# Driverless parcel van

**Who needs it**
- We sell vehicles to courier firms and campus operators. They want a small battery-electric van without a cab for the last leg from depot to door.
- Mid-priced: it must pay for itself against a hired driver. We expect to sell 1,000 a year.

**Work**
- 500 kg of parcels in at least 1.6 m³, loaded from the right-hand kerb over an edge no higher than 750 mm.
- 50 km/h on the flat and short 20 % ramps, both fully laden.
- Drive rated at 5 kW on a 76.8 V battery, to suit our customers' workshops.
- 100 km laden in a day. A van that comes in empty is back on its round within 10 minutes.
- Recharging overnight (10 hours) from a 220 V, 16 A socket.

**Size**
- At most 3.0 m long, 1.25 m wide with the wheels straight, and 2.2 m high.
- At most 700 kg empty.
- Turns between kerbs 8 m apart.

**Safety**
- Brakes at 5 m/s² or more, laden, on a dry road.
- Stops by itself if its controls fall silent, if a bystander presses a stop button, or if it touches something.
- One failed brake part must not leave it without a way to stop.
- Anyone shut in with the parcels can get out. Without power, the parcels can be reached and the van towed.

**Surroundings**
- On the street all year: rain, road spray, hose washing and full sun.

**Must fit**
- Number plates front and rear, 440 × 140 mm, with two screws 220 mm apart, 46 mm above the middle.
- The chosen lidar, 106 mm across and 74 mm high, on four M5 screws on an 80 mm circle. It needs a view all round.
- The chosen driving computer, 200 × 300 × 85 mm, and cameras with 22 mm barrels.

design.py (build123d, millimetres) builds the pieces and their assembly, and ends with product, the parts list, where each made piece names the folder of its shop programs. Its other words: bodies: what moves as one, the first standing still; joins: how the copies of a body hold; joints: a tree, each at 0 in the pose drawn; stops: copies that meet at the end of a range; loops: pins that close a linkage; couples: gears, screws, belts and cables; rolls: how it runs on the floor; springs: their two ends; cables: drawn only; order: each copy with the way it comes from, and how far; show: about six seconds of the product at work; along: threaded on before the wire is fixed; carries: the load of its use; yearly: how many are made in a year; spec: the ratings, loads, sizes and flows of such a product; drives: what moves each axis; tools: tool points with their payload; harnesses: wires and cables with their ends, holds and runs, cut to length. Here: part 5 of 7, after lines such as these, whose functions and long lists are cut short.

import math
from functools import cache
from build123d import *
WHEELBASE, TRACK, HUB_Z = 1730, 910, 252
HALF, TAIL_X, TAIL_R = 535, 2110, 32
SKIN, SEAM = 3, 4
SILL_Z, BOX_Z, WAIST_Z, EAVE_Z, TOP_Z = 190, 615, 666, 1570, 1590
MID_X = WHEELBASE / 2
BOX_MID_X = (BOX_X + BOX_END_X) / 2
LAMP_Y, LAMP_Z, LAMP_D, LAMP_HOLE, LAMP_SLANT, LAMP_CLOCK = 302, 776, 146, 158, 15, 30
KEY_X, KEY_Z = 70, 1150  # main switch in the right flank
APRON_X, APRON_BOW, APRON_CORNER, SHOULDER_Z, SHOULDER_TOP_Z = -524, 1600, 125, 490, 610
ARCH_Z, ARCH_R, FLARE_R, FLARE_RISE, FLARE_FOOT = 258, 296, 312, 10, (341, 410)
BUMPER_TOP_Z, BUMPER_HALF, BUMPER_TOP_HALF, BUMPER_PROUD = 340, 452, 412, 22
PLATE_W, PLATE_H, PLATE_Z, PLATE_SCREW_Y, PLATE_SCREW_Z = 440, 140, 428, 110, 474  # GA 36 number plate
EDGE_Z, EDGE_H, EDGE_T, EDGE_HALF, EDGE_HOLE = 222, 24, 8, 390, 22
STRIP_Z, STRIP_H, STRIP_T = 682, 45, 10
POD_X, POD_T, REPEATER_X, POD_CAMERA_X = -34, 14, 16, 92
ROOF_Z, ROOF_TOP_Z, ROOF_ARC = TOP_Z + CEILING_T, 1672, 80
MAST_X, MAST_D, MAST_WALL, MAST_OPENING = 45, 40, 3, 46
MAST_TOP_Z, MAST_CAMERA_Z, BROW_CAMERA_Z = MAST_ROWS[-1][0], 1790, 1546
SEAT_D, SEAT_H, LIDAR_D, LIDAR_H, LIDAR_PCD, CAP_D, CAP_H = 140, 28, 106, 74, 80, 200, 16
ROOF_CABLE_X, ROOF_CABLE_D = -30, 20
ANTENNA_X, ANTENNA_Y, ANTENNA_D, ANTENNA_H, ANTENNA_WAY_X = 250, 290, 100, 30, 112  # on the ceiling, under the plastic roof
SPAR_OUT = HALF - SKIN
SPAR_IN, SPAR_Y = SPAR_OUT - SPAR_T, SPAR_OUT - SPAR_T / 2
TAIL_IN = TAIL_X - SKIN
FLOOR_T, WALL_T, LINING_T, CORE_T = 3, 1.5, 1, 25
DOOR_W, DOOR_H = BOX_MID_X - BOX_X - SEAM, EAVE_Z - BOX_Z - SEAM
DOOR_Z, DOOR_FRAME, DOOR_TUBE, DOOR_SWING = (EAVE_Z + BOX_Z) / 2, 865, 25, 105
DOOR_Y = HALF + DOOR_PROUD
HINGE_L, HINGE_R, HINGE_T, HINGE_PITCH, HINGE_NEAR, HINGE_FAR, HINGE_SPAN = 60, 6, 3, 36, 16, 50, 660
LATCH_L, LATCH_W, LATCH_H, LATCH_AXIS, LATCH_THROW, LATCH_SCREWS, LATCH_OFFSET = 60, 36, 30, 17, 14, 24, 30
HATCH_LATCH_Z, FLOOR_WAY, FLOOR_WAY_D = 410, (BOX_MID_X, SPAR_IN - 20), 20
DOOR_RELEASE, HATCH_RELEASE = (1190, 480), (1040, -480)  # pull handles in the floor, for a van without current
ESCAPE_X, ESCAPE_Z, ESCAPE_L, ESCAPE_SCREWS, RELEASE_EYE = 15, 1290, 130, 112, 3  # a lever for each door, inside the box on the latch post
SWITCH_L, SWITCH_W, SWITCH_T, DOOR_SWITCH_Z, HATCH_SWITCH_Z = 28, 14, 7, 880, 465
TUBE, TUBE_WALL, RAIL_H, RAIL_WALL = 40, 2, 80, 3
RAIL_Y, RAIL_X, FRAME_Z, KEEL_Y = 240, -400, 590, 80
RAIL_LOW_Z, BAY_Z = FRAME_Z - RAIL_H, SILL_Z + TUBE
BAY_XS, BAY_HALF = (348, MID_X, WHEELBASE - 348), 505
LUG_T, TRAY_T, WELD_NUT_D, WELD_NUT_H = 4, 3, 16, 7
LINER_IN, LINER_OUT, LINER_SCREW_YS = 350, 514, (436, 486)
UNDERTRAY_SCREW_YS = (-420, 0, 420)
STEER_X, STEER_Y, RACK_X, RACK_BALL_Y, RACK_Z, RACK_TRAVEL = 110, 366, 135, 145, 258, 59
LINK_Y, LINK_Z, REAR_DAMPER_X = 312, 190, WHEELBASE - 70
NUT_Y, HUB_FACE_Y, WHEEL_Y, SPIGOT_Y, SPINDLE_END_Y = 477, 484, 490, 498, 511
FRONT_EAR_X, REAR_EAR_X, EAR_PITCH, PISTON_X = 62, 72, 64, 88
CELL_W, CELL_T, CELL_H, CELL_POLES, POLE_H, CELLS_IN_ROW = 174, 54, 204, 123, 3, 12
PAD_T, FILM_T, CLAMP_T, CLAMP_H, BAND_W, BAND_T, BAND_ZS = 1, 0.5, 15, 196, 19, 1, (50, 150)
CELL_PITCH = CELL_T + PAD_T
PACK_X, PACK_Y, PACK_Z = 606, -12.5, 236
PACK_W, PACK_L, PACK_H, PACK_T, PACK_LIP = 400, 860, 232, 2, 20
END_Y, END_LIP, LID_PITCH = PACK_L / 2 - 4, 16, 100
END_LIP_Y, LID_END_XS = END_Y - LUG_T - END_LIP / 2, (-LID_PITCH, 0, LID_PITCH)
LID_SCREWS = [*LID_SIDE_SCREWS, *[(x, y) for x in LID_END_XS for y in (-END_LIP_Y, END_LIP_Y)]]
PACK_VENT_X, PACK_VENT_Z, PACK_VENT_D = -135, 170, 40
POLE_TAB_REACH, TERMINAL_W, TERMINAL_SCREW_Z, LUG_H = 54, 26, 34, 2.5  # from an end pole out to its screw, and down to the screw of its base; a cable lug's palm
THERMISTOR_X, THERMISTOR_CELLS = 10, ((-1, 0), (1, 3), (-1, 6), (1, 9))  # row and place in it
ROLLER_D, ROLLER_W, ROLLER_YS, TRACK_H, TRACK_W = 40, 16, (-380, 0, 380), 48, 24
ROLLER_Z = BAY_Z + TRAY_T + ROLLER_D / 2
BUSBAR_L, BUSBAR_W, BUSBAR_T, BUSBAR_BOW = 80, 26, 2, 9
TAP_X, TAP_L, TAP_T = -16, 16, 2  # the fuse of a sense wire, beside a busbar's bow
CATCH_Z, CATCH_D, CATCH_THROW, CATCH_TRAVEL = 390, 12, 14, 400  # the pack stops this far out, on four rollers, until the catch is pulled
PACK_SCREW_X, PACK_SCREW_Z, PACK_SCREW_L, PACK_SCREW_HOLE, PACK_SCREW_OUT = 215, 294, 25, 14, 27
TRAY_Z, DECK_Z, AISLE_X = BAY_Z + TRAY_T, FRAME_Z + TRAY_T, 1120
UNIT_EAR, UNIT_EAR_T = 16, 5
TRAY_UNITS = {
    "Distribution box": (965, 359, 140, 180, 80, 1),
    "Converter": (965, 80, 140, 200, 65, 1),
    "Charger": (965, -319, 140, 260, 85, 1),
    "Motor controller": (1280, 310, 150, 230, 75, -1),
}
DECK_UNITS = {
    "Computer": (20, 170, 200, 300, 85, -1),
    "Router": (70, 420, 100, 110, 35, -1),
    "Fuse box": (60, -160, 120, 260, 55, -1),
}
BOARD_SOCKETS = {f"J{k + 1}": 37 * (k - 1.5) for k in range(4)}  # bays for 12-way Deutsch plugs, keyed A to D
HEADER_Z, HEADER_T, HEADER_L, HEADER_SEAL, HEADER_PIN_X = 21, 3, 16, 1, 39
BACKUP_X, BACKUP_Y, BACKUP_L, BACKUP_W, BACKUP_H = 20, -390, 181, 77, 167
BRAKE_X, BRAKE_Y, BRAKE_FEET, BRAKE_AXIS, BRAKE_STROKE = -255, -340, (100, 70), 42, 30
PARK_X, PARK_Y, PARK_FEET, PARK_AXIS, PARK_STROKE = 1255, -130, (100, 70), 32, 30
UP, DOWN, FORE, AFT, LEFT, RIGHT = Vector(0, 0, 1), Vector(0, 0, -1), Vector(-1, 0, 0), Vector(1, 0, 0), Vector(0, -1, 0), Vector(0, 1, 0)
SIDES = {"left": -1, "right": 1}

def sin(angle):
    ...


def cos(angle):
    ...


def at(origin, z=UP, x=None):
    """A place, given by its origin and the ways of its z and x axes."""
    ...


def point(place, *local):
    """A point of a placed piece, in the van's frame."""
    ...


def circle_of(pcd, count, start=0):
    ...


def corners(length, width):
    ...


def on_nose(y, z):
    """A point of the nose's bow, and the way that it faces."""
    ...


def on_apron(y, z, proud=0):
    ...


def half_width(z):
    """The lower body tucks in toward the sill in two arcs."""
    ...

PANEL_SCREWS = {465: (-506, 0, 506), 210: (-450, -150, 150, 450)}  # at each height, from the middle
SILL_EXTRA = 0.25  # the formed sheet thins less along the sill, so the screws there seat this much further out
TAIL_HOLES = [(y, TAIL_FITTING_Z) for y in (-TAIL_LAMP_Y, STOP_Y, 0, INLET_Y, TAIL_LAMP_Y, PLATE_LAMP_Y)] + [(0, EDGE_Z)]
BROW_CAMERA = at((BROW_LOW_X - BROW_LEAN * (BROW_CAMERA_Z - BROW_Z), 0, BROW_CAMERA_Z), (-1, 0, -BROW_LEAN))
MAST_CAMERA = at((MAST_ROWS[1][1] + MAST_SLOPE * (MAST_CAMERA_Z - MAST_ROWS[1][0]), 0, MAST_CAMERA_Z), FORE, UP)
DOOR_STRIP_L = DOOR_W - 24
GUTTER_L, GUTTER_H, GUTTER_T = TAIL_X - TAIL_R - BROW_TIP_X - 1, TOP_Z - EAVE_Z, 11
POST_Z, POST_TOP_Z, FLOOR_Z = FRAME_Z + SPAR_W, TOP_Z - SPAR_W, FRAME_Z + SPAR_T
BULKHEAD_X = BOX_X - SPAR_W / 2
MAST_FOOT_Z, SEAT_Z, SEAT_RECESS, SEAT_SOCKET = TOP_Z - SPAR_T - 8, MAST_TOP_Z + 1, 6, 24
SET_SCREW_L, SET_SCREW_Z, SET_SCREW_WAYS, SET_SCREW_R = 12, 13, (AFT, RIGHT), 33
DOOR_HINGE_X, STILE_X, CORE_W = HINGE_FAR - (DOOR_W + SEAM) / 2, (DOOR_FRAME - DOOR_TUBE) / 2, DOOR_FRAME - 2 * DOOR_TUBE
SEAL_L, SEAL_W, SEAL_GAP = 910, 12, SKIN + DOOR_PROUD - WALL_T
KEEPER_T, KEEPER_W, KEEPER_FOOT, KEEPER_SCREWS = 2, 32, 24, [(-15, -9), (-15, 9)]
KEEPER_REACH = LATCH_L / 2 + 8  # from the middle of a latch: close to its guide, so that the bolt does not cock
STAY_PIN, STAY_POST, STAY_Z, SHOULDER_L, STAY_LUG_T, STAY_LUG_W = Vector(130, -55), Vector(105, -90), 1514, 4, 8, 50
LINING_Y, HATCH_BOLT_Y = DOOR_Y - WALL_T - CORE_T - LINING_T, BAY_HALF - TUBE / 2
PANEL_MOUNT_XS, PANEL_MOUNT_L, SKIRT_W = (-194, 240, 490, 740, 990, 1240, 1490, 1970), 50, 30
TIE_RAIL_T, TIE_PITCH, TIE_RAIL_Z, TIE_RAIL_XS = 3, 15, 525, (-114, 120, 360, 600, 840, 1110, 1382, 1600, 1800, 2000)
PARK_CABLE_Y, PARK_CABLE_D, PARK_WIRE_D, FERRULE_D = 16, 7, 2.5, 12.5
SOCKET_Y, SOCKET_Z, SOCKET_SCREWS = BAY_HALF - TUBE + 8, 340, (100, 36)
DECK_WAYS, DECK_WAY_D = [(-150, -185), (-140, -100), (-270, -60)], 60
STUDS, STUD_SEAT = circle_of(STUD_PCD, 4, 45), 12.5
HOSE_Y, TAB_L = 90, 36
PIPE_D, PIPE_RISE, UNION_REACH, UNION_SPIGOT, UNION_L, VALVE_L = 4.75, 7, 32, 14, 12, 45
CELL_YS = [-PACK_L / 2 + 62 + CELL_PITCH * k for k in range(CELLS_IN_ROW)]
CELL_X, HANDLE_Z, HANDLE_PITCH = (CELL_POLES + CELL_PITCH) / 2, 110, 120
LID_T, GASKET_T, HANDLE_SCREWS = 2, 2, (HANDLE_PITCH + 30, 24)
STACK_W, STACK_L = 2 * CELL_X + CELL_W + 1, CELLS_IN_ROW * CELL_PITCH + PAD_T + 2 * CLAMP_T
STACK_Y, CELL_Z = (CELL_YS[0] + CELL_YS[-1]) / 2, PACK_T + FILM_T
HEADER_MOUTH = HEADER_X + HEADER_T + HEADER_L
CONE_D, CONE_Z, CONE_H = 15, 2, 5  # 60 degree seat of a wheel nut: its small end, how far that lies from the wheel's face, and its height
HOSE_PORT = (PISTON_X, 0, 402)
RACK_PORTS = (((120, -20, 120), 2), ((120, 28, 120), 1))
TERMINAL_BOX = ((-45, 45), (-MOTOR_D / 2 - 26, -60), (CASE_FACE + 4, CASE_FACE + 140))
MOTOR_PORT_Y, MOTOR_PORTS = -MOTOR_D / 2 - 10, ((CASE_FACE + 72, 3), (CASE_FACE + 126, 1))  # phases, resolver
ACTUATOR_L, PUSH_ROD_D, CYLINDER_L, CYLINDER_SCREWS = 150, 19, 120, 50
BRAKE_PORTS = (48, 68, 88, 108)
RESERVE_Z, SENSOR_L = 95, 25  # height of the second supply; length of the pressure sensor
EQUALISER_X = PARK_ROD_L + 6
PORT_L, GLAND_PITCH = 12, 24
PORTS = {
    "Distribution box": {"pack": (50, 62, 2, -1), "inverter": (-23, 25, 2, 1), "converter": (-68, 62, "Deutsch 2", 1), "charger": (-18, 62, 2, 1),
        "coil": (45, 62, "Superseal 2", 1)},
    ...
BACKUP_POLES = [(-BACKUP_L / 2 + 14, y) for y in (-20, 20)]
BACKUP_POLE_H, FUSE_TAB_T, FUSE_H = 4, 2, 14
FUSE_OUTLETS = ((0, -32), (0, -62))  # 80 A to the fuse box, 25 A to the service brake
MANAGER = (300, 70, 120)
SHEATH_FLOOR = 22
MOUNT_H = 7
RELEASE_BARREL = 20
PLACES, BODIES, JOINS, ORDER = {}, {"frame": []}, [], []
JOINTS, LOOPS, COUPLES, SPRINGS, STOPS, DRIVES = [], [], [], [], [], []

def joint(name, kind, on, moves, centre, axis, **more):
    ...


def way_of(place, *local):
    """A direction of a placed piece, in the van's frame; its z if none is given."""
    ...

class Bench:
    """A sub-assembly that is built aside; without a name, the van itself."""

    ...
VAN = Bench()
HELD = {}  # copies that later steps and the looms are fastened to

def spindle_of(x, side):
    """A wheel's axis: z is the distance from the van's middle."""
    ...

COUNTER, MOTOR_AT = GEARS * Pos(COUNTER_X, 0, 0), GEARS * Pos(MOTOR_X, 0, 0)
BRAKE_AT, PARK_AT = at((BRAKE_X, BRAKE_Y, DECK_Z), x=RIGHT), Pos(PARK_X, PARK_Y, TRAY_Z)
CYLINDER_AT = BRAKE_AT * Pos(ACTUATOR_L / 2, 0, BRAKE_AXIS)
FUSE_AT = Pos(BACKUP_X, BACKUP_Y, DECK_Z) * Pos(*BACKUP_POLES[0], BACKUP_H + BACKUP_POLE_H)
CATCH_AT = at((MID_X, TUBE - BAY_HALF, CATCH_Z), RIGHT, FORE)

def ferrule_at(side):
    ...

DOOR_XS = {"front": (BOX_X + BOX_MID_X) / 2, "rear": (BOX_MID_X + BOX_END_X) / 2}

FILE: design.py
def roof():
    ceiling = VAN.put("Ceiling", Pos(0, 0, TOP_Z), UP, 320, glue=HELD["bows"])
    VAN.put("Ceiling grommet", Pos(ROOF_CABLE_X, 0, TOP_Z), UP, 20, snap=ceiling)
    VAN.put("Ceiling grommet", Pos(ANTENNA_WAY_X, ANTENNA_Y, TOP_Z), UP, 20, snap=ceiling)
    VAN.put("Antenna", Pos(ANTENNA_X, ANTENNA_Y, ROOF_Z), UP, 20, glue=ceiling)
    cap = VAN.put("Roof cap", Pos(), UP, 320, glue=VAN.gun("Roof bead", Pos(), ceiling))
    fairing = VAN.put("Mast fairing", Pos(), UP, 240, glue=cap)
    VAN.put("Mast grommet", Pos(MAST_X, 0, MAST_TOP_Z - SKIN), UP, 40, snap=fairing)
    socket = VAN.put("Camera socket", MAST_CAMERA, FORE, 60, glue=fairing)
    VAN.put("Camera", MAST_CAMERA, FORE, 60, glue=socket)


def lidar_head():
    """Two set screws free it, and it lifts off the mast as far as its plug."""
    bench = Bench("lidar head")
    bench.put("Lidar seat", Pos(MAST_X, 0, SEAT_Z))
    lidar = bench.put("Lidar", Pos(MAST_X, 0, SEAT_Z + SEAT_H), UP, 30)
    bench.fasten("Screw M5x30", [(MAST_X + x, y, SEAT_Z + SEAT_RECESS) for x, y in circle_of(LIDAR_PCD, 4, 45)], DOWN, 45)
    bench.put("Lidar cap", Pos(MAST_X, 0, SEAT_Z + SEAT_H + LIDAR_H), UP, 30, glue=lidar)
    VAN.fit(bench, UP, 40)
    for way in SET_SCREW_WAYS:
        VAN.fasten("Set screw", [Vector(MAST_X, 0, SEAT_Z + SET_SCREW_Z) + way * (MAST_D / 2 + SET_SCREW_L)], way, 60)

def outer_panels():
    """Panels are bonded with polyurethane, so that no fastener shows, except on the service panel, which is screwed."""
    spars, posts = HELD["spars"], HELD["posts"]
    VAN.put("Undertray", Pos(MID_X, 0, SILL_Z - SKIN), DOWN, 60)
    VAN.fasten("Tapping screw", [(x, y, SILL_Z - SKIN) for x in BAY_XS for y in UNDERTRAY_SCREW_YS], DOWN, 25)
    for x, z, screw in ((0, FRAME_Z - WELD_NUT_H, "Screw M5x10"), (WHEELBASE, FRAME_Z, "Tapping screw")):
        for side in spars:
            VAN.put("Arch liner", at((x, 0, z), x=AFT * side), RIGHT * side, 200)
            VAN.fasten(screw, [(x, side * y, z - SKIN) for y in LINER_SCREW_YS], DOWN, 25)
    apron = VAN.put("Apron", Pos(), FORE, 300, glue=HELD["beams"])
    bow = Pos(APRON_X + APRON_BOW, 0, 0)
    VAN.put("Front number plate", bow * Pos(0, 0, PLATE_Z), FORE, 30)
    for y in (-PLATE_SCREW_Y, PLATE_SCREW_Y):
        spot, facing = on_apron(y, PLATE_SCREW_Z, 1.5)
        VAN.fasten("Tapping screw", [spot], facing, 25)
    shell = VAN.put("Front bumper", Pos(), FORE, 90, glue=apron)
    VAN.put("Front contact edge", bow * Pos(0, 0, EDGE_Z), FORE, 60, glue=shell)
    nose = VAN.put("Nose", Pos(), FORE, 700, glue=[copy for side in spars for copy in (spars[side][1], *posts[side][:2])])
    VAN.put("Key switch", at((KEY_X, HALF, KEY_Z), RIGHT), RIGHT, 30)
    VAN.put("Panel nut", at((KEY_X, SPAR_OUT, KEY_Z), LEFT), [LEFT * 300, FORE * 600])
    face = VAN.put("Glazed face", Pos(), FORE, 120, glue=nose)
    for side in spars:
        centre, facing = on_nose(side * LAMP_Y, LAMP_Z)
        VAN.put("Lamp gasket", at(centre, facing, FORE), FORE, 40, glue=face)
    brow = VAN.put("Brow band", Pos(), FORE, 560, glue="Ceiling-1")
    VAN.put("Brow camera", BROW_CAMERA, way_of(BROW_CAMERA), 30, glue=brow)
    bench = Bench("tail")
    tail = bench.put("Tail apron", Pos(), glue=[*HELD["tail"], HELD["tails"][0]])
    bench.put("Rear number plate", at((TAIL_X, 0, PLATE_Z), AFT), AFT, 30)
    for name, x, way in (("Screw M5x12", TAIL_X + 1.5, AFT), ("Lock nut M5", TAIL_IN, FORE)):
        bench.fasten(name, [(x, y, PLATE_SCREW_Z) for y in (-PLATE_SCREW_Y, PLATE_SCREW_Y)], way, 25)
    for name, (y, z) in zip(("Tail lamp", "Stop button", "Camera", "Charge inlet", "Tail lamp", "Plate lamp"), TAIL_HOLES):
        handled = name in ("Stop button", "Charge inlet")
        bench.put(name, at((TAIL_X, y, z), AFT), AFT, 40, glue=[] if handled else tail)
        if handled:
            bench.fasten("Panel nut", [(TAIL_IN, y, z)], FORE, 30)
    VAN.fit(bench, AFT, 40)
    shell = VAN.put("Rear bumper", Pos(), AFT, 40, glue=tail)
    VAN.put("Rear contact edge", Pos(TAIL_X + BUMPER_PROUD, 0, EDGE_Z), AFT, 30, glue=shell)
    VAN.put("Rear gutter", at((TAIL_IN, 0, TOP_Z - GUTTER_H / 2), AFT), AFT, 30, glue=HELD["tails"][1])
    VAN.put("Service panel", at((WHEELBASE, 0, 0), x=FORE), RIGHT, 60)
    for (z, xs), extra in zip(PANEL_SCREWS.items(), (0, SILL_EXTRA)):
        VAN.fasten("Panel screw", [(MID_X + x, half_width(z) + extra, z) for x in xs], RIGHT, 20)
    for hand, side in SIDES.items():
        out = RIGHT * side
        pads = [VAN.put("Panel mount", at((x, side * SPAR_OUT, FRAME_Z), x=AFT * side), out, 40, glue=spars[side][0]) for x in PANEL_MOUNT_XS]
        arches = [at((x, 0, ARCH_Z), way.cross(out), way) for x in (0, WHEELBASE) for way in (FORE, AFT)]
        pads += [VAN.put("Skirt pad", place, out, 40, glue=foot) for place, foot in zip(arches, HELD["feet"][side])]
        VAN.put(f"{hand.title()} lower side", Pos(), out, 60, glue=pads)
        VAN.put("Side gutter", at((TAIL_X - TAIL_R - GUTTER_L / 2, side * SPAR_OUT, TOP_Z - GUTTER_H / 2), out), out, 30, glue=spars[side][1])
        pod = VAN.put("Side pod", at((POD_X, side * HALF, STRIP_Z), out), out, 30, glue=nose)
        VAN.put("Side repeater", at((REPEATER_X, side * (HALF + POD_T), STRIP_Z), out), out, 30, glue=pod)
        VAN.put("Camera", at((POD_CAMERA_X, side * (HALF + POD_T), STRIP_Z), out), out, 30, glue=pod)


def cargo_door(end, hinge_x, latch_way):
    name, middle = f"{end} door", Vector(DOOR_XS[end], DOOR_Y - WALL_T, DOOR_Z)
    bench, place = Bench(name, name), at(middle, RIGHT, latch_way)
    hinge, axis, rails = Vector(hinge_x, DOOR_Y + HINGE_R, 0), latch_way.cross(RIGHT), []
    pin, post = (hinge + latch_way * p.X + RIGHT * p.Y + UP * STAY_Z for p in (STAY_PIN, STAY_POST))
    for piece, turn in (("Hinge stile", 90), ("Door rail", 180), ("Latch stile", 270), ("Door rail", 0)):
        spot = place * Rot(0, 0, turn) * Pos(DOOR_TUBE / 2, STILE_X, -DOOR_TUBE / 2)
        rails.append(bench.put(piece, spot, RIGHT, 40, weld=rails[-1:] + rails[:1] * (turn == 0)))
    bench.put("Stay door lug", Pos(pin), LEFT, 30, weld=rails[1 if latch_way == AFT else 3])
    skin = bench.put("Door skin", place, RIGHT, 30, glue=rails)
    core = bench.put("Panel core", place * Pos(0, 0, -CORE_T), LEFT, 70, glue=skin)
    lining = bench.put("Door lining", place * Pos(0, 0, -CORE_T - LINING_T), LEFT, 45, glue=[core, *rails])
    bench.put("Door strip", at((middle.X + latch_way.X * (DOOR_W - DOOR_STRIP_L) / 2, DOOR_Y, STRIP_Z), RIGHT), RIGHT, 30, glue=skin)
    frame = {(1, 0): HELD["posts"][1][2], (-1, 0): HELD["posts"][1][2 - round(latch_way.X)], (0, 1): HELD["spars"][1][latch_way.X < 0], (0, -1): HELD["spars"][1][latch_way.X > 0]}
    for (x, y), seat in frame.items():
        VAN.put("Door seal", place * at((0, 0, -SEAL_GAP), x=(y, -x, 0)) * Pos(SEAL_W / 2, SEAL_L / 2, 0), RIGHT, 20, glue=seat)
    catch = at((BOX_MID_X - latch_way.X * (KEEPER_REACH + KEEPER_T), LINING_Y, DOOR_Z - latch_way.X * LATCH_OFFSET), LEFT, latch_way)
    bench.put("Door magnet", at((BOX_MID_X - latch_way.X * 50, LINING_Y, DOOR_SWITCH_Z), LEFT, UP), LEFT, 20, glue=lining)
    bench.put("Door keeper", catch, LEFT, 30)
    bench.fasten("Tapping screw", [point(catch, x, y, KEEPER_T) for x, y in KEEPER_SCREWS], LEFT, 50)
    VAN.fit(bench, RIGHT, 90, aside={BODIES[f"{name} latch"][0]: list(latch_way * LATCH_THROW)})
    for z in (DOOR_Z - HINGE_SPAN / 2, DOOR_Z + HINGE_SPAN / 2):
        VAN.put("Hinge packer", at((hinge_x - latch_way.X * HINGE_NEAR, HALF, z), RIGHT), RIGHT, 30)
        VAN.unit({"Door hinge": "frame", "Door hinge leaf": name}, at(hinge + UP * z, axis, latch_way), RIGHT, 30)
        for screw, reach, body in (("Long tapping screw", -HINGE_NEAR, "frame"), ("Tapping screw", HINGE_FAR, name)):
            VAN.fasten(screw, [(hinge_x + latch_way.X * reach, DOOR_Y + HINGE_T, z + dz) for dz in (-HINGE_PITCH / 2, HINGE_PITCH / 2)], RIGHT, 25, body)
    joint(name, "hinge", "frame", name, hinge + UP * DOOR_Z, axis, range=[0, DOOR_SWING], after={f"{name} latch": LATCH_THROW})
    stay, way_out = f"{name} stay", [LEFT * 100, latch_way * 200, DOWN * 300, LEFT * 1000]
    strap = VAN.put("Door stay", at(pin + UP * 0.1, x=post - pin), way_out, body=stay)
    for seat, way, body in ((pin, UP, name), (post + UP * SHOULDER_L, DOWN, "frame")):
        screw = VAN.put("Stay screw", at(seat + way * SHOULDER_L, way), [way * 28, *way_out], body=body)
        VAN.put("Lock nut M8", at(seat - way * STAY_LUG_T, -way), [-way * 16, *way_out], body=body)
    joint(stay, "hinge", name, stay, pin, axis, range=[-60, 5])
    LOOPS.append({"between": [stay, "frame"], "type": "slot", "at": list(post + UP * SHOULDER_L / 2), "axis": list(UP), "along": list((post - pin).normalized())})
    STOPS.append({"joint": name, "at": DOOR_SWING, "between": [strap, screw]})


def side_wall():
    """Closes the box last, so that the fitters reach the insides of the doors."""
    bench = Bench("side wall")
    wall = bench.put("Side wall", at((BOX_MID_X, -SPAR_OUT, DOOR_Z), LEFT), glue=HELD["spars"][-1] + HELD["posts"][-1][1:])
    for x in DOOR_XS.values():
        core = bench.put("Panel core", at((x, -SPAR_OUT, DOOR_Z), RIGHT), RIGHT, 60, glue=wall)
        bench.put("Panel lining", at((x, CORE_T - SPAR_OUT, DOOR_Z), RIGHT), RIGHT, 60, glue=core)
    bench.put("Side strip", at((BOX_MID_X, -HALF, STRIP_Z), LEFT), LEFT, 30, glue=wall)
    VAN.fit(bench, LEFT, 80)


PACK_AT = Pos(PACK_X, PACK_Y, PACK_Z)
POLE_Z, MANAGER_Y = CELL_Z + CELL_H + POLE_H, 322
UNSCREWED = dict.fromkeys(("front pack screw", "rear pack screw"), 360 * PACK_SCREW_OUT / 1.5)


def cell_stack(film):
    """Two rows of cells with a pad at every face, banded between two plates before the busbars are laser-welded on."""
    stack, rows = Bench("cell stack", "battery"), {-1: [], 1: []}

    def across(name, y, on):
        return stack.put(name, PACK_AT * at((0, y, CELL_Z + CELL_H / 2), RIGHT), RIGHT, 40, glue=on)

    plates = [across("Clamp plate", STACK_Y - STACK_L / 2, [])]
    pad = across("Cell pad", CELL_YS[0] - CELL_T / 2 - PAD_T, plates)
    for y in CELL_YS:
        for side, cells in rows.items():
            cells.append(stack.put("Cell", PACK_AT * Pos(side * CELL_X, y, CELL_Z), RIGHT, 40, glue=[pad, film]))
        pad = across("Cell pad", y + CELL_T / 2, [cells[-1] for cells in rows.values()])
    plates.append(across("Clamp plate", STACK_Y + STACK_L / 2 - CLAMP_T, pad))
    for z in BAND_ZS:
        stack.put("Cell band", PACK_AT * Pos(0, STACK_Y, CELL_Z + z), UP, CELL_H, tie=plates)  # slipped on while a press holds the stack short
    bars = [(at((side * (CELL_X + (-1) ** k * CELL_POLES / 2), y + CELL_PITCH / 2, POLE_Z), x=RIGHT), cells[k : k + 2]) for side, cells in rows.items()
        for k, y in enumerate(CELL_YS[:-1])]
    for place, cells in [*bars, (Pos(0, CELL_YS[0], POLE_Z), [cells[0] for cells in rows.values()])]:
        bar = stack.put("Busbar", PACK_AT * place, UP, 40, weld=cells)
        stack.put("Tap fuse", PACK_AT * place * Pos(TAP_X, 0, BUSBAR_T), UP, 20, weld=bar)
    for side, cells in rows.items():
        terminal = PACK_AT * Pos(side * CELL_PITCH / 2, CELL_YS[-1] + POLE_TAB_REACH, POLE_Z)
        stack.put("Pole tab", terminal * Pos(0, -POLE_TAB_REACH, 0), UP, 40, weld=cells[-1])
        stack.put("Terminal base", terminal, RIGHT, 40)
        stack.fasten("Screw M5x14", [point(PACK_AT, side * CELL_PITCH / 2, STACK_Y + STACK_L / 2 + UNIT_EAR_T, POLE_Z - TERMINAL_SCREW_Z)], RIGHT, 40)
    for side, k in THERMISTOR_CELLS:
        stack.put("Thermistor", PACK_AT * Pos(side * THERMISTOR_X, CELL_YS[k] + 20, POLE_Z - POLE_H), UP, 20, glue=rows[side][k])
    return stack


def battery():
    pack = Bench("battery pack", "battery")
    tray = pack.put("Pack tray", PACK_AT)
    plug, handle = at((PACK_X, PACK_Y + END_Y, SOCKET_Z), RIGHT), at(point(PACK_AT, 0, -END_Y, HANDLE_Z), LEFT)
    ends = (("Pack plug", plug, SOCKET_SCREWS, END_Y), ("Pack handle", handle, HANDLE_SCREWS, LUG_T - END_Y))
    for name, place, pattern, y in ends:
        end = pack.put(f"{name} end", PACK_AT * Pos(0, y, 0), way_of(place), 30, weld=tray)
        pack.weld_nuts("Blind weld nut", end, [point(place, a, b, -LUG_T) for a, b in corners(*pattern)], -way_of(place))
        pack.put("Pack end lip", PACK_AT * Pos(0, way_of(place).Y * END_LIP_Y, PACK_H - PACK_T), UP, 20, weld=end)
    pack.put("Pack lug", Pos(PACK_X + PACK_W / 2, point(CATCH_AT, 0, 0, LATCH_AXIS).Y + CATCH_D / 2 + CATCH_TRAVEL, CATCH_Z), AFT, 20, weld=tray)
    for way in (FORE, AFT):  # the rollers' studs and the lid's screws are set in sealant
        spots = [Vector(PACK_X, PACK_Y + y, ROLLER_Z) + way * PACK_W / 2 for y in ROLLER_YS]
        pack.fasten("Pack roller", spots, way, 25)
        pack.fasten("Lock nut M10", [p - way * PACK_T for p in spots], -way, 20)
    for name, place, pattern, _ in ends:
        pack.put(name, place, way_of(place), 30)
        pack.fasten("Screw M5x14", [point(place, x, y, UNIT_EAR_T) for x, y in corners(*pattern)], way_of(place), 30)
    under_lip = [UP * 3, RIGHT * 25, UP * 240]
    pack.fit(cell_stack(pack.put("Pack film", PACK_AT * Pos(0, STACK_Y, PACK_T), under_lip, glue=tray)), under_lip)
    vent = PACK_AT * at((PACK_VENT_X, END_Y, PACK_VENT_Z), RIGHT)
    pack.put("Pack vent", vent, RIGHT, 30)
    pack.put("Vent nut", at(point(vent, 0, 0, -LUG_T), LEFT), [LEFT * 40, UP * 100])
    pack.put("Battery manager", PACK_AT * Pos(0, MANAGER_Y, PACK_T), under_lip, glue=tray)
    pack_looms("Battery manager-1")
    pack.fasten("Terminal screw", [point(place, 0, 0, BUSBAR_T + LUG_H) for place in PLACES["Terminal base"]], UP, 40)
    pack.put("Pack gasket", PACK_AT * Pos(0, 0, PACK_H), UP, 20, glue=tray)
    lid_z = PACK_H + 0.7 * GASKET_T
    pack.put("Pack lid", PACK_AT * Pos(0, 0, lid_z), UP, 20)
    pack.fasten("Tapping screw", [point(PACK_AT, x, y, lid_z + LID_T) for x, y in LID_SCREWS], UP, 25)
    VAN.fit(pack, LEFT, 1020, aside={BODIES["pack latch"][0]: list(AFT * LATCH_THROW), "Catch bolt-1": list(AFT * CATCH_THROW)})
    for name, x in zip(UNSCREWED, (-PACK_SCREW_X, PACK_SCREW_X)):
        place = at((PACK_X + x, PACK_Y - END_Y, PACK_SCREW_Z), LEFT)
        VAN.put("Pack screw", place, LEFT, 110, name)
        joint(name, "screw", "frame", name, place.position, LEFT, pitch=1.5, range=[0, UNSCREWED[name]], comes_out=True)
    hinge_y, hinge_z, leaves = -BAY_HALF - HINGE_R, SILL_Z - HINGE_R, []
    for a, b in zip(BAY_XS, BAY_XS[1:]):
        place = at(((a + b) / 2, hinge_y, hinge_z), FORE, DOWN)
        parts = VAN.unit({"Hatch hinge": "frame", "Hatch hinge leaf": "hatch"}, place, LEFT, 40)
        VAN.fasten("Tapping screw", [point(place, -HINGE_NEAR, HINGE_T - HINGE_R, z) for z in (-HINGE_PITCH / 2, HINGE_PITCH / 2)], LEFT, 30)
        leaves.append(parts[1])
    hatch = VAN.put("Battery hatch", Pos(), LEFT, 40, "hatch", glue=leaves)
    VAN.put("Hatch keeper", at((MID_X + TUBE / 2 + LATCH_AXIS, -SPAR_OUT, HATCH_LATCH_Z + KEEPER_REACH + KEEPER_T), RIGHT, DOWN), UP, 20, "hatch", glue=hatch)
    VAN.put("Door magnet", at((MID_X, -SPAR_OUT, HATCH_SWITCH_Z), RIGHT, UP), RIGHT, 10, "hatch", glue=hatch)
    opened = {"hatch latch": LATCH_THROW}
    joint("hatch", "hinge", "frame", "hatch", (MID_X, hinge_y, hinge_z), AFT, range=[0, DOOR_SWING], after=opened, holds_by="hand")
    STOPS.append({"joint": "hatch", "at": DOOR_SWING, "between": parts})
    joint("battery slide", "slide", "frame", "battery", PACK_AT.position, LEFT, range=[0, 1000], comes_out=True, after={**opened, "pack latch": LATCH_THROW, "hatch": DOOR_SWING,
        "pack catch": CATCH_THROW, **UNSCREWED})
    STOPS.append({"joint": "battery slide", "at": 0, "between": ["Pack handle end-1", "Track stop-1"]})


def wheels():
    for x, end in ((0, "front"), (WHEELBASE, "rear")):
        for hand, side in SIDES.items():
            name, out, spindle = f"{hand} {end} wheel", RIGHT * side, spindle_of(x, side)
            bench, place = Bench(name, name), spindle * Pos(0, 0, TRACK / 2)
            rim = bench.put("Rim", place)
            bench.put("Tyre", place, out, 160, press=rim)  # levered over the well and seated by its air
            VAN.fit(bench, out, 200)
            VAN.fasten("Wheel nut", [point(spindle, a, b, WHEEL_Y + CONE_Z) for a, b in STUDS], out, 40, name)
            VAN.put("Wheel cover", place, out, 40, name, snap=rim)


# ---- Wiring, brake hoses and parking brake cables

HARNESSES = []
FREE_LENGTHS = {  # mm from hold to hold, in the order of the runs
    "Pack cables": [250],
    "Inverter cables": [150],
    "Converter input": [215],
    "Charger output": [275, 290, 160],
    "Low-voltage feed": [240, 245, 250, 250, 250, 290],
    "Backup battery leads": [195, 180, 175],
    "Steering supply": [305, 245, 215],
    "Brake supply": [165, 125],
    "Brake reserve supply": [165, 230, 310],
    "Motor phases": [360, 480],
    "Resolver cable": [335, 450],
    "Main loom": [74, 83, 145, 210, 550, 290, 245, 250, 250, 250, 280, 405, 115, 205, 200, 125],
    "Drive control loom": [160, 335, 200, 119, 310, 315, 335, 410, 285, 340],
    "Front brake pipe 1": [270],
    "Front brake hose 1": [380],
    "Front brake pipe 2": [275, 250, 170],
    "Front brake hose 2": [380],
    "Rear brake pipe 1": [320, 245, 250, 250, 250, 280, 245],
    "Rear brake hose 1": [400, 370],
    "Rear brake pipe 2": [325, 245, 250, 250, 250, 350, 78, 310],
    "Rear brake hose 2": [400, 370],
    "Latch loom": [66, 335, 365, 405, 190, 180, 165],
    "Door loom": [77, 375, 290, 135, 135, 180, 135],
    "Positive cell lead": [155],
    "Negative cell lead": [155],
    "Thermistor wires": [205, 50, 170, 50, 170, 50, 170, 50],
    "Positive row sense wires": [150, 80, 60, 80, 60, 80, 60, 80, 60, 80, 60, 80, 60, 80, 60, 80, 60, 80, 60, 80, 60, 80, 100],
    "Negative row sense wires": [150, 80, 60, 80, 60, 80, 60, 80, 60, 80, 60, 80, 60, 80, 60, 80, 60, 80, 60, 80, 60, 80],
    "Pack plug leads": [55],
    "Pack CAN": [65],
    "Nose lamp loom": [165, 125, 80, 100, 245, 180, 245, 335, 310, 265, 295, 180, 320, 355, 245, 270],
    "Tail loom": [490, 225, 52, 52, 52, 51, 280, 190, 155, 240, 195, 205, 195, 215, 350, 125, 185],
    "Earth strap": [110],
    "Mains cable": [560, 225, 210, 335],
    "Lidar cable": [240, 450, 195, 195, 520],
    "Mast camera cable": [175, 455, 195, 195, 490],
    "Nose camera loom": [455, 195, 195, 395, 195, 685, 260, 250, 245, 260, 250, 175, 175, 175],
    "Antenna leads": [245, 210, 210, 430, 435],
    "Key switch lead": [400, 365, 300],
    "Rear camera cable": [545, 245, 250, 250, 250, 280, 285, 225, 210, 210, 130],
    "Router link": [100, 190],
}
CAN = [("CANH", "yellow"), ("CANL", "green")]
SOCKET_NETS = {  # of a controller, from pin 1 on; spare cavities take sealing plugs
    "J1": ["VIN", "GND", "CANH", "CANL", "CANH", "CANL", "STOP", "OUT11"],
    "J2": ["OUT1", "OUT2", "OUT3", "OUT4", "HOME1", "HOME2", "HOME3", "HOME4", *["GND"] * 4],
    "J3": ["OUT5", "OUT6", "OUT7", "OUT8", "OUT9", "STOP", "EDGE", *["GND"] * 4, "+12V"],
    "J4": ["STOP", "OUT10", "GND", "OUT11", "+12V", "GND", "CANH", "CANL", "CANH", "CANL"],
}


class Loom:
    """One harness; it is laid after a copy, and d is its bundle's diameter where it is tied."""

    def __init__(self, name, after, d, cover=None):
        self.d, self.cover, self.lengths = d, cover, iter(FREE_LENGTHS.get(name, ()))
        self.data = {"name": name, "after": after, "ends": {}, "holds": {}, "runs": [], "wires": [], "cables": []}
        HARNESSES.append(self.data)

    def end(self, name, on, by, spot, out, row=None, **more):
        self.data["ends"][name] = {"on": on, "by": by, "at": list(spot), "out": list(out), **({"row": list(row)} if row else {}), **more}
        return name

    def gland(self, name, on, spot, out, row=RIGHT):
        return self.end(name, on, "screw", spot, out, row, pitch=GLAND_PITCH)

    def port(self, name, unit, port):
        x, y, length, _, _, facing = {**TRAY_UNITS, **DECK_UNITS}[unit]
        across, z, plug, side = PORTS[unit][port]
        out = AFT * facing * side if side else UP
        spot = Vector(x + facing * side * length / 2, y + across, z + (TRAY_Z if unit in TRAY_UNITS else DECK_Z)) + out * PORT_L
        return self.gland(name, f"{unit}-1", spot, out) if isinstance(plug, int) else self.end(name, f"{unit}-1", plug, spot, out, RIGHT, keyed=port)

    def back_of(self, name, piece, count, depth, by="Superseal 2"):
        """The plug in the back of a lamp, camera or fitting."""
        place = PLACES[piece][count - 1]
        return self.end(name, f"{piece}-{count}", by, point(place, 0, 0, -depth), -way_of(place), way_of(place, 1, 0, 0))

    def board(self, name, count, socket):
        place = PLACES["Controller header"][count - 1]
        mouth = point(place, HEADER_MOUTH, BOARD_SOCKETS[socket], HEADER_Z)
        return self.end(name, f"Controller header-{count}", "Deutsch 12", mouth, way_of(place, 1, 0, 0), way_of(place, 0, 1, 0), keyed=socket)

    def splice(self, name, spot, along):
        self.data["ends"][name] = {"by": "splice", "at": list(spot), "along": list(along)}
        return name

    def tie(self, copy, spot, facing, along):
        name = f"tie {len(self.data['holds']) + 1}"
        self.data["holds"][name] = {"tie": copy, "at": list(Vector(spot) + facing * (self.d / 2 + 0.5)), "along": list(along)}
        return name

    def holder(self, name, place, path, **joins):
        """A piece that goes on at the loom's step of the order."""
        copy = VAN.put(name, place, path, **joins)
        step = ORDER.pop()
        ORDER.insert(next(k for k, other in enumerate(ORDER) if self.data["after"] in other.get("put", ())), step)
        return copy

    def mount(self, host, spot, facing, along, *onward):
        copy = self.holder("Tie mount", at(spot, facing, along), [facing * 20, *onward], glue=host)
        return self.tie(copy, Vector(spot) + facing * MOUNT_H, facing, along)

    def clip(self, rail, y, facing, along):
        place = at(Vector(TIE_RAIL_XS[rail - 1], y, TIE_RAIL_Z + TIE_RAIL_T / 2) + facing * TIE_RAIL_T / 2, facing, along)
        copy = self.holder("Pipe clip", place, [facing * 8], snap=f"Tie rail-{rail}")
        self.data["holds"][copy.lower()] = {"by": copy, "at": list(point(place, 0, 0, PIPE_RISE)), "along": list(along)}
        return copy.lower()

    def on_tray(self, x, y, along=RIGHT):
        return self.mount("Power tray-1", (x, y, TRAY_Z), UP, along, UP * 150)

    def on_deck(self, x, y, along=RIGHT):
        return self.mount("Nose deck-1", (x, y, DECK_Z), UP, along)

    def on_bulkhead(self, y, z, along=UP):
        return self.mount("Bulkhead-1", (BULKHEAD_X - FLOOR_T, y, z), FORE, along)

    def under_floor(self, y, first, last):
        """Ties along a lane, under the tie rails from the first to the last."""
        return [self.tie(f"Tie rail-{k}", (TIE_RAIL_XS[k - 1], TIE_PITCH * round(y / TIE_PITCH), TIE_RAIL_Z), DOWN, AFT) for k in range(first, last + 1)]

    def run(self, *way, **words):
        via = [way[0]]
        for before, item in zip(way, way[1:]):
            if isinstance(before, str):
                via.append(next(self.lengths, 0))
            via.append(item if isinstance(item, str) else list(item))
        words = {"cover": self.cover, **words} if self.cover else words
        self.data["runs"].append({"via": via, **words} if words else via)

    def wire(self, net, start, end, size, amps):
        self.data["wires"].append([net, start, end, size, amps])

    def pair(self, nets, start, end, size, amps, pins=(1, 2), to=(1, 2), colours=("red", "black")):
        for net, a, b, colour in zip(nets, pins, to, colours):
            self.wire(net, f"{start}.{a}", f"{end}.{b}", f"{size} {colour}", amps)

    def can_bus(self, *stations):
        """Each station is an end and its first pin. The bus leaves a station on a second pair of pins, so that every seal holds one wire."""
        for leg, ((start, first), (end, to)) in enumerate(zip(stations, stations[1:])):
            pin = first + 2 * (leg > 0)
            self.cable("2x0.35 twisted pair cable", 4, start, end, cores=[[net, str(pin + k), str(to + k), colour, 0.1] for k, (net, colour) in enumerate(CAN)])

    def cable(self, kind, d, start, end, **more):
        self.data["cables"].append({"kind": kind, "d": d, "from": start, "to": end, **more})


PACK_RAIL, LOW_RAIL, ORANGE = ("+77V", "-77V"), ("+12V", "GND"), ["orange"] * 3
HEAVY = "25 mm2 silicone flex 600 V"


def through_deck(k, x=0, y=0):
    return Vector(*DECK_WAYS[k], FRAME_Z) + Vector(x, y)


def pack_looms(after):
    face, back, top = MANAGER_Y - MANAGER[1] / 2, MANAGER_Y + MANAGER[1] / 2, PACK_T + MANAGER[2]
    for (name, side), net in zip((("Positive", -1), ("Negative", 1)), PACK_RAIL):
        cells = [f"Cell-{2 * k + (3 + side) // 2}" for k in range(CELLS_IN_ROW)]
        loom, count = Loom(f"{name} cell lead", after, 9), (3 + side) // 2
        loom.end("cell", f"Pole tab-{count}", "ring M6", point(PLACES["Pole tab"][count - 1], 0, POLE_TAB_REACH, BUSBAR_T), (side * cos(30), sin(30), 0), UP)
        loom.run("cell", loom.end("manager", "Battery manager-1", "screw", point(PACK_AT, side * 120, back - 12, top), UP))
        loom.wire(net, "cell.1", "manager.1", f"{HEAVY} orange", 70)
        loom, first = Loom(f"{name} row sense wires", after, 6), (CELLS_IN_ROW - 1) * (side + 1) // 2
        last = loom.end("manager", "Battery manager-1", "JST XH 12", point(PACK_AT, side * CELL_X, face + 15, top), UP, AFT, keyed=name)
        for k in reversed(range(CELLS_IN_ROW - 1)):
            out, hold = FORE * side * (-1) ** k, f"tape {k + 1}"
            loom.data["holds"][hold] = {"by": "tape", "on": cells[k + 1],
                "at": list(point(PACK_AT, side * CELL_X, CELL_YS[k + 1] + 10 + TAP_X, POLE_Z + 0.5)), "along": list(RIGHT)}
            loom.run(last, hold)
            loom.run(hold, loom.end(f"tap {k + 1}", f"Tap fuse-{first + k + 1}", "weld", PLACES["Tap fuse"][first + k].position + UP * (TAP_T + 0.8) + out * 6, out))
            loom.wire(f"CELL{first + k + 1}", f"manager.{k + 1}", f"tap {k + 1}.1", "AWG24 white", 0.2)
            last = hold
        if side < 0:
            loom.run(last, loom.end("middle tap", f"Tap fuse-{2 * CELLS_IN_ROW - 1}", "weld", point(PLACES["Tap fuse"][-1], -1, 0, TAP_T + 0.8), FORE))
            loom.wire("MIDDLE", "manager.12", "middle tap.1", "AWG24 white", 0.2)
    loom = Loom("Thermistor wires", after, 4, "tape")
    last = loom.end("manager", "Battery manager-1", "JST XH 8", point(PACK_AT, 0, MANAGER_Y + 10, top), UP, AFT)
    for count, (side, k) in reversed(list(enumerate(THERMISTOR_CELLS, 1))):
        hold, sensor = f"tape {count}", f"thermistor {count}"
        loom.data["holds"][hold] = {"by": "tape", "on": f"Cell-{2 * k + 3}", "at": list(point(PACK_AT, 0, CELL_YS[k + 1] + 15, POLE_Z)), "along": list(RIGHT)}
        loom.run(last, hold)
        loom.run(hold, loom.end(sensor, f"Thermistor-{count}", "lead", point(PLACES["Thermistor"][count - 1], 0, 7, 1.8), RIGHT))
        loom.pair((f"NTC{count}", f"NTC{count}_RETURN"), "manager", sensor, "AWG26", 0.001, (2 * count - 1, 2 * count), colours=("yellow", "black"))
        last = hold
    loom, z = Loom("Pack plug leads", after, 18), SOCKET_Z - PACK_Z
    loom.run(loom.gland("manager", "Battery manager-1", point(PACK_AT, 0, back, z - 6), RIGHT, AFT),
        loom.gland("plug", "Pack plug-1", point(PACK_AT, 0, END_Y - 10, z - 6), LEFT, AFT))
    loom.pair(PACK_RAIL, "manager", "plug", HEAVY, 70, colours=ORANGE)
    loom = Loom("Pack CAN", after, 4)
    loom.run(loom.end("manager", "Battery manager-1", "JST XH 2", point(PACK_AT, 55, back, z), RIGHT, AFT),
        loom.end("plug", "Pack plug-1", "lead", point(PACK_AT, 32, END_Y - 10, z + 8), LEFT))
    loom.can_bus(("manager", 1), ("plug", 1))


def steering_port(k):
    return Vector(RACK_X, 0, RACK_Z + PORT_L) + Vector(RACK_PORTS[k][0])


def motor_port(k):
    return point(MOTOR_AT, TERMINAL_BOX[0][0] + 1 - PORT_L, MOTOR_PORT_Y, MOTOR_PORTS[k][0])

def power_looms(after):
    loom = Loom("Pack cables", after, 18)
    loom.gland("socket", "Pack socket-1", (PACK_X + 40, SOCKET_Y - 21, SOCKET_Z), AFT, UP)
    loom.run("socket", (780, 446, 325), loom.port("box", "Distribution box", "pack"))
    loom.pair(PACK_RAIL, "socket", "box", HEAVY, 70, colours=ORANGE)
    loom = Loom("Inverter cables", after, 18)
    loom.run(loom.port("box", "Distribution box", "inverter"), loom.port("inverter", "Motor controller", "supply"))
    loom.pair(PACK_RAIL, "box", "inverter", HEAVY, 70, colours=ORANGE)
    loom = Loom("Converter input", after, 7, "orange braid")
    loom.run(loom.port("box", "Distribution box", "converter"), (1115, 225, 300), loom.port("converter", "Converter", "input"))
    loom.pair(PACK_RAIL, "box", "converter", "1.5 mm2 600 V", 11, colours=ORANGE)
    loom = Loom("Charger output", after, 10, "orange braid")
    loom.run(loom.port("box", "Distribution box", "charger"), (1135, 300, 290), loom.on_tray(1125, 150), loom.on_tray(1125, -130), loom.port("charger", "Charger", "output"))
    loom.pair(PACK_RAIL, "box", "charger", "6 mm2 600 V", 25, colours=ORANGE)
    loom = Loom("Low-voltage feed", after, 15, "braid")
    loom.run(loom.port("fuses", "Fuse box", "feed"), through_deck(1, 0, 10), *loom.under_floor(-65, 1, 5), loom.port("converter", "Converter", "output"))
    loom.pair(LOW_RAIL, "fuses", "converter", "16 mm2 silicone flex", 55)
    loom = Loom("Backup battery leads", after, 15)
    tie = loom.mount("Backup battery-1", (BACKUP_X - BACKUP_L / 2, BACKUP_Y + 10, DECK_Z + 60), FORE, UP)
    loom.run(loom.port("fuses", "Fuse box", "battery"), (-85, -320, 608), tie)
    minus = ("Backup battery-1", Vector(BACKUP_X, BACKUP_Y, FUSE_AT.position.Z) + Vector(BACKUP_POLES[1]))
    outlets = [("Pole fuse-1", point(FUSE_AT, x, y, FUSE_H)) for x, y in FUSE_OUTLETS]
    for pin, ((on, spot), net, colour) in enumerate(zip((outlets[0], minus), LOW_RAIL, ("red", "black")), 1):
        loom.run(tie, (-125, spot.Y, 730), loom.end(colour, on, "ring M5", spot, FORE, UP))
        loom.wire(net, f"fuses.{pin}", f"{colour}.1", f"16 mm2 silicone flex {colour}", 55)
    loom = Loom("Brake reserve supply", after, 9)
    tie = loom.on_deck(-175, -452, AFT)
    loom.run(loom.gland("brake", "Brake actuator-1", point(BRAKE_AT, -ACTUATOR_L / 2 - PORT_L, 0, RESERVE_Z), LEFT, AFT), (-250, -470, 650), tie)
    loom.run(tie, (-115, -465, 700), loom.end("red", outlets[1][0], "ring M5", outlets[1][1], FORE, UP))
    loom.run(tie, (-150, -390, 700), (-90, -325, 770), loom.end("black", minus[0], "ring M5", minus[1] + UP * LUG_H, RIGHT, UP))
    for pin, (net, colour) in enumerate(zip(LOW_RAIL, ("red", "black")), 1):
        loom.wire(net, f"brake.{pin}", f"{colour}.1", f"4 mm2 silicone flex {colour}", 20)
    loom = Loom("Steering supply", after, 10, "braid")
    loom.run(loom.port("fuses", "Fuse box", "steering"), through_deck(1, -12, -12), (-160, -70, 535), *loom.under_floor(-35, 1, 2),
        loom.gland("steering", "Steering gear-1", steering_port(0), UP))
    loom.pair(LOW_RAIL, "fuses", "steering", "6 mm2", 25)
    loom = Loom("Brake supply", after, 9, "braid")
    loom.run(loom.port("fuses", "Fuse box", "brake"), loom.on_deck(-135, -275), loom.gland("brake", "Brake actuator-1", point(BRAKE_AT, 0, -26 - PORT_L, BRAKE_AXIS), AFT))
    loom.pair(LOW_RAIL, "fuses", "brake", "4 mm2", 20)
    out, phases, resolver = way_of(MOTOR_AT, -1, 0, 0), motor_port(0), motor_port(1)
    loom = Loom("Motor phases", after, 20)
    loom.run(loom.port("inverter", "Motor controller", "phases"), (1265, 215, 445), *loom.under_floor(phases.Y, 7, 7), (1650, phases.Y, 410),
        loom.gland("motor", "Traction motor-1", phases, out))
    loom.pair("UVW", "inverter", "motor", HEAVY, 67, (1, 2, 3), (1, 2, 3), ORANGE)
    loom = Loom("Resolver cable", after, 6)
    loom.run(loom.port("inverter", "Motor controller", "resolver"), (1290, 260, 480), *loom.under_floor(resolver.Y, 7, 7), (1620, resolver.Y, 425),
        loom.end("motor", "Traction motor-1", "M12 8", resolver, out))
    loom.cable("screened M12 sensor cable", 6, "inverter", "motor", amps=0.1)


def control_looms(after):
    loom = Loom("Main loom", after, 14, "tape")
    hub, lane = loom.on_deck(-185, -35, AFT), loom.under_floor(0, 1, 6)
    near, aisle = loom.on_deck(-105, -35, AFT), loom.on_tray(1160, -215)
    loom.run(loom.port("fuses", "Fuse box", "loom"), near, hub)
    loom.run(near, (-155, 5, 618), loom.port("computer", "Computer", "loom"))
    loom.run(near, (-150, -10, 612), loom.board("nose", 2, "J1"))
    loom.run(near, (-70, -130, 680), (-200, -380, 790), loom.end("brake", "Brake actuator-1", "Superseal 6", point(BRAKE_AT, 13 - ACTUATOR_L / 2, 0, BRAKE_AXIS + 80 + PORT_L), UP,
        AFT))
    loom.run(hub, through_deck(2, 4, 6), *lane, (1165, -70, 380), aisle, loom.board("bay", 1, "J1"))
    loom.run(lane[1], loom.end("steering", "Steering gear-1", "Superseal 4", steering_port(1), UP, AFT))
    loom.run(aisle, (1215, -262, 265), loom.gland("parking", "Parking actuator-1", point(PARK_AT, 0, -26 - PORT_L, PARK_AXIS), LEFT, AFT))
    loom.run(hub, (-240, -45, 620), loom.end("pressure", "Master cylinder-1", "Superseal 3", point(CYLINDER_AT, CYLINDER_L + SENSOR_L, 0, 0), RIGHT, AFT))
    for k, (end, plus, size, amps) in enumerate((("computer", "+12V", 1.5, 8.7), ("nose", "VIN", 0.75, 4.5), ("bay", "VIN", 0.75, 4.8), ("parking", "+12V", 1.5, 8))):
        loom.pair((plus, "GND"), "fuses", end, f"{size} mm2", amps, (2 * k + 1, 2 * k + 2))
    loom.wire("STOP", "bay.7", "brake.3", "0.5 mm2 violet", 0.01)
    loom.wire("OUT11", "bay.8", "fuses.9", "0.5 mm2 blue", 0.01)
    loom.pair(("+5V", "PRESSURE", "0V"), "brake", "pressure", "0.5 mm2", 0.01, (4, 5, 6), (1, 2, 3), ("pink", "white", "brown"))
    loom.can_bus(("brake", 1), ("computer", 3), ("nose", 3), ("steering", 1), ("bay", 3))
    loom = Loom("Drive control loom", after, 9, "tape")
    ties = [loom.on_tray(1090, -340), loom.on_tray(1155, -60), loom.on_tray(1155, 130)]
    loom.run(loom.board("bay", 1, "J4"), ties[0], (1130, -215, 310), *ties[1:], loom.port("inverter", "Motor controller", "signal"))
    loom.run(ties[1], (1165, -20, 330), (1185, -85, 420), loom.end("parking", "Parking actuator-1", "Superseal 4", point(PARK_AT, 13 - ACTUATOR_L / 2, 0, PARK_AXIS + 80 + PORT_L),
        UP, RIGHT))
    rail = loom.mount("Main rail-2", (1130, RAIL_Y, RAIL_LOW_Z), DOWN, RIGHT)
    loom.run(ties[2], (1145, 180, 380), rail, (1125, 400, 380), loom.port("coil", "Distribution box", "coil"))
    post = loom.mount("Bay post-4", (MID_X, BAY_HALF - TUBE, 430), LEFT, AFT, AFT * 200)
    loom.run(rail, (1060, 400, 470), post, loom.end("pack", "Pack socket-1", "lead", (PACK_X + 20, SOCKET_Y - 20, SOCKET_Z + 26), UP))
    loom.run("bay", (1140, -425, 300), (1020, -410, 400), loom.port("charger", "Charger", "signal"))
    loom.pair(("STOP", "OUT10"), "bay", "coil", "0.5 mm2", 0.3)
    loom.pair(LOW_RAIL, "bay", "inverter", "0.5 mm2", 0.5, (5, 6))
    loom.can_bus(("bay", 7), ("parking", 1), ("inverter", 3), ("pack", 1))
    loom.can_bus(("bay", 9), ("charger", 1))


def brake_lines(after):
    """One circuit serves the front wheels and one the rear, so that a failed circuit does not pull at the steering.

    Above 2 MPa the valves pass a quarter of the rise to the rear; the front wheels then lock first up to 0.8 g.
    """
    over, under, xs = TIE_RAIL_Z + TIE_RAIL_T + PIPE_RISE, TIE_RAIL_Z - PIPE_RISE, TIE_RAIL_XS
    for k, (end, side) in enumerate((end, side) for end in ("Front", "Rear") for side in SIDES.values()):
        count, union = (3 + side) // 2, "Hose union" if end == "Front" else "Brake valve"
        place, port, way = PLACES[union][count - 1], point(CYLINDER_AT, BRAKE_PORTS[k], -24, 0), through_deck(0, 0, 11 * k - 16.5)
        pipe, lane = Loom(f"{end} brake pipe {count}", after, PIPE_D), TIE_PITCH * (k - 9.5)
        pipe.end("cylinder", "Master cylinder-1", "fitting", port, AFT)
        pipe.back_of("union", union, count, UNION_L if end == "Front" else VALVE_L, "fitting")
        bends = [(way.X, way.Y, port.Z), way]
        if end == "Rear":
            bends += [(way.X - 30, lane, under), *[pipe.clip(rail, lane, DOWN, AFT) for rail in range(1, 8 - count)]]
        if (end, side) == ("Front", 1):
            bends += [(way.X, way.Y, over), *[pipe.clip(1, TIE_PITCH * n, UP, RIGHT) for n in (-8.5, 7.5)], point(place, 0, 0, -85) + FORE * 12]
        if (end, side) == ("Rear", 1):
            bends += [(xs[5], lane, over), *[pipe.clip(6, TIE_PITCH * n, UP, RIGHT) for n in (-2.5, 2.5)], (xs[5], HOSE_Y, over), (xs[5] + 80, HOSE_Y, over)]
        pipe.run("cylinder", *bends, "union")
        pipe.cable("copper-nickel brake tube 4.75x3.3", PIPE_D, "cylinder", "union")
        hose, caliper = Loom(f"{end} brake hose {count}", after, 7), f"{end} caliper"
        hose.end("union", f"{union}-{count}", "fitting", point(place, 0, 0, UNION_SPIGOT), way_of(place))
        hose.end("caliper", f"{caliper}-{count}", "fitting", point(PLACES[caliper][count - 1], *HOSE_PORT), LEFT * side)
        if end == "Front":
            hose.run("union", (-125, side * 215, 280), "caliper")
        else:
            tab = hose.tie(f"Hose tab-{count}", (WHEELBASE, side * (HOSE_Y + 4), HUB_Z + 48), LEFT * side, AFT)
            hose.run("union", (1570, side * HOSE_Y, 400), tab, (WHEELBASE + 62, side * 170, HUB_Z), "caliper")
        hose.cable("braided PTFE brake hose 7x3", 7, "union", "caliper")


def cord(d, finish, *through):
    return {"d": d, "finish": finish, "through": [[body, list(spot), list(way)] for body, spot, way in through]}


def parking_cable(side):
    """A Bowden cable: the bare wire from the equaliser, then the sheath from its ferrule to its caliper."""
    stop = ("frame", point(ferrule_at(side), 0, 0, SHEATH_FLOOR), AFT)
    return [
        cord(PARK_WIRE_D, "steel", ("parking brake", point(PARK_AT, EQUALISER_X, side * PARK_CABLE_Y, PARK_AXIS), AFT), stop),
        cord(PARK_CABLE_D, "black plastic", stop, ("frame", stop[1] + AFT * 20, AFT), ("frame", (WHEELBASE - 200, side * 250, HUB_Z + 10), (0.4, side, 0)),
            ("rear axle", (WHEELBASE - 70, side * 372, LINK_Z + 16), AFT), ("rear axle", (WHEELBASE + PISTON_X - 5, side * (HOSE_PORT[2] + 1), HUB_Z - 52), AFT)),
    ]


def release_cables():
    """Each sheath runs from the tail of a latch to its handle. The front door's is behind the service panel, the hatch's inside the box; both doors have an escape lever."""
    cables = []
    for latch, handle, bend in zip((PLACES["Latch"][2], PLACES["Latch"][0]), PLACES["Release handle"], (((*DOOR_RELEASE, 1000), DOWN), ((970, -482, 325), AFT))):
        tail, barrel = point(latch, -LATCH_L / 2, RELEASE_EYE, LATCH_AXIS), point(handle, 0, 0, -RELEASE_BARREL)
        cables.append(cord(4, "black plastic", ("frame", tail, way_of(latch, -1, 0, 0)), ("frame", *bend), ("frame", barrel, way_of(handle))))
    for latch, lever in zip(PLACES["Latch"][2:], PLACES["Escape lever"]):
        tail, out = point(latch, -LATCH_L / 2, 0, LATCH_AXIS) + UP * RELEASE_EYE, way_of(latch, -1, 0, 0)
        cables.append(cord(4, "black plastic", ("frame", tail, out), ("frame", tail + (out + UP) * 45, UP), ("frame", point(lever, ESCAPE_L / 2, 0, UNIT_EAR_T / 2), UP)))
    return cables


def latch_looms(after):
    """A door's reed switch lies in series with its bolt's switch: HOME is low only while the door is shut and bolted.

    The body's loom is threaded down through the floor before it gets its plug, and meets that of the chassis between the rails.
    """
    loom, doors = Loom("Latch loom", after, 7, "tape"), Loom("Door loom", after, 7, "tape")
    for k, (owner, place) in enumerate(zip((loom, loom, doors, doors), PLACES["Latch"]), 1):
        owner.end(f"latch {k}", f"Latch-{k}", "Superseal 3", point(place, -22, 0, LATCH_H), way_of(place), way_of(place, 0, 1, 0), keyed="by length")
    for count, (owner, k, place) in enumerate(zip((loom, doors, doors), (1, 3, 4), PLACES["Door switch"]), 1):
        owner.end(f"reed {k}", f"Door switch-{count}", "lead", point(place, 0, 0, SWITCH_T / 2) + UP * SWITCH_L / 2, UP)
        owner.wire(f"BOLT{k}", f"latch {k}.3", f"reed {k}.1", "0.5 mm2 grey", 0.01)
    x = BOX_MID_X - 20
    for owner, other, out in ((loom, doors, LEFT), (doors, loom, RIGHT)):
        owner.data["ends"]["inline"] = {"by": "Deutsch 6", "at": [x, 140, RAIL_LOW_Z - 12], "out": list(out), "row": list(AFT), "mates": f"{other.data['name']}.inline",
            "fitted_in_place": owner is doors}
    rail, tray = loom.mount("Main rail-1", (x, -RAIL_Y, RAIL_LOW_Z), DOWN, RIGHT), loom.on_tray(1145, -341, AFT)
    post = loom.mount("Bay latch post-1", (MID_X, TUBE - BAY_HALF, 470), RIGHT, UP, RIGHT * 30, AFT * 200)
    loom.run(loom.board("bay", 1, "J2"), tray, (1085, -320, 400), rail, "inline")
    loom.run(rail, (1000, -380, 520), post)
    loom.run(post, (905, -435, 428), (962, -455, 400), "latch 1")
    loom.run(post, (870, -420, 425), (885, -385, 375), "latch 2")
    loom.run(post, (835, -485, 520), "reed 1")
    for k, switch in ((1, "reed 1.2"), (2, "latch 2.3")):
        loom.pair(("GND", f"OUT{k}"), "bay", f"latch {k}", "0.5 mm2", 0.8, (k + 8, k), colours=("black", "blue"))
        loom.wire(f"HOME{k}", f"bay.{k + 4}", switch, "0.5 mm2 white", 0.01)
    mounts = [doors.mount("Latch post-1", (BOX_MID_X, SPAR_IN, z), LEFT, UP, AFT * 200) for z in (700, 980)]
    doors.run("inline", doors.mount("Main rail-2", (x, RAIL_Y, RAIL_LOW_Z), DOWN, RIGHT), (*FLOOR_WAY, FLOOR_Z), *mounts)
    for k, pins in ((3, (1, 2, 3)), (4, (4, 5, 6))):
        nets, colours = ("GND", f"OUT{k}", f"HOME{k}"), ("black", "blue", "white")
        doors.run(mounts[1], point(PLACES["Latch"][k - 1], -22, 0, LATCH_H + 36) + DOWN * 45, f"latch {k}")
        doors.run(mounts[1], f"reed {k}")
        loom.pair(nets, "bay", "inline", "0.5 mm2", 0.8, (k + 8, k, k + 4), pins, colours)
        doors.pair(nets, "inline", f"latch {k}", "0.5 mm2", 0.8, pins, colours=colours)
        doors.wire(nets[2], f"inline.{pins[2]}", f"reed {k}.2", "0.5 mm2 white", 0.01)
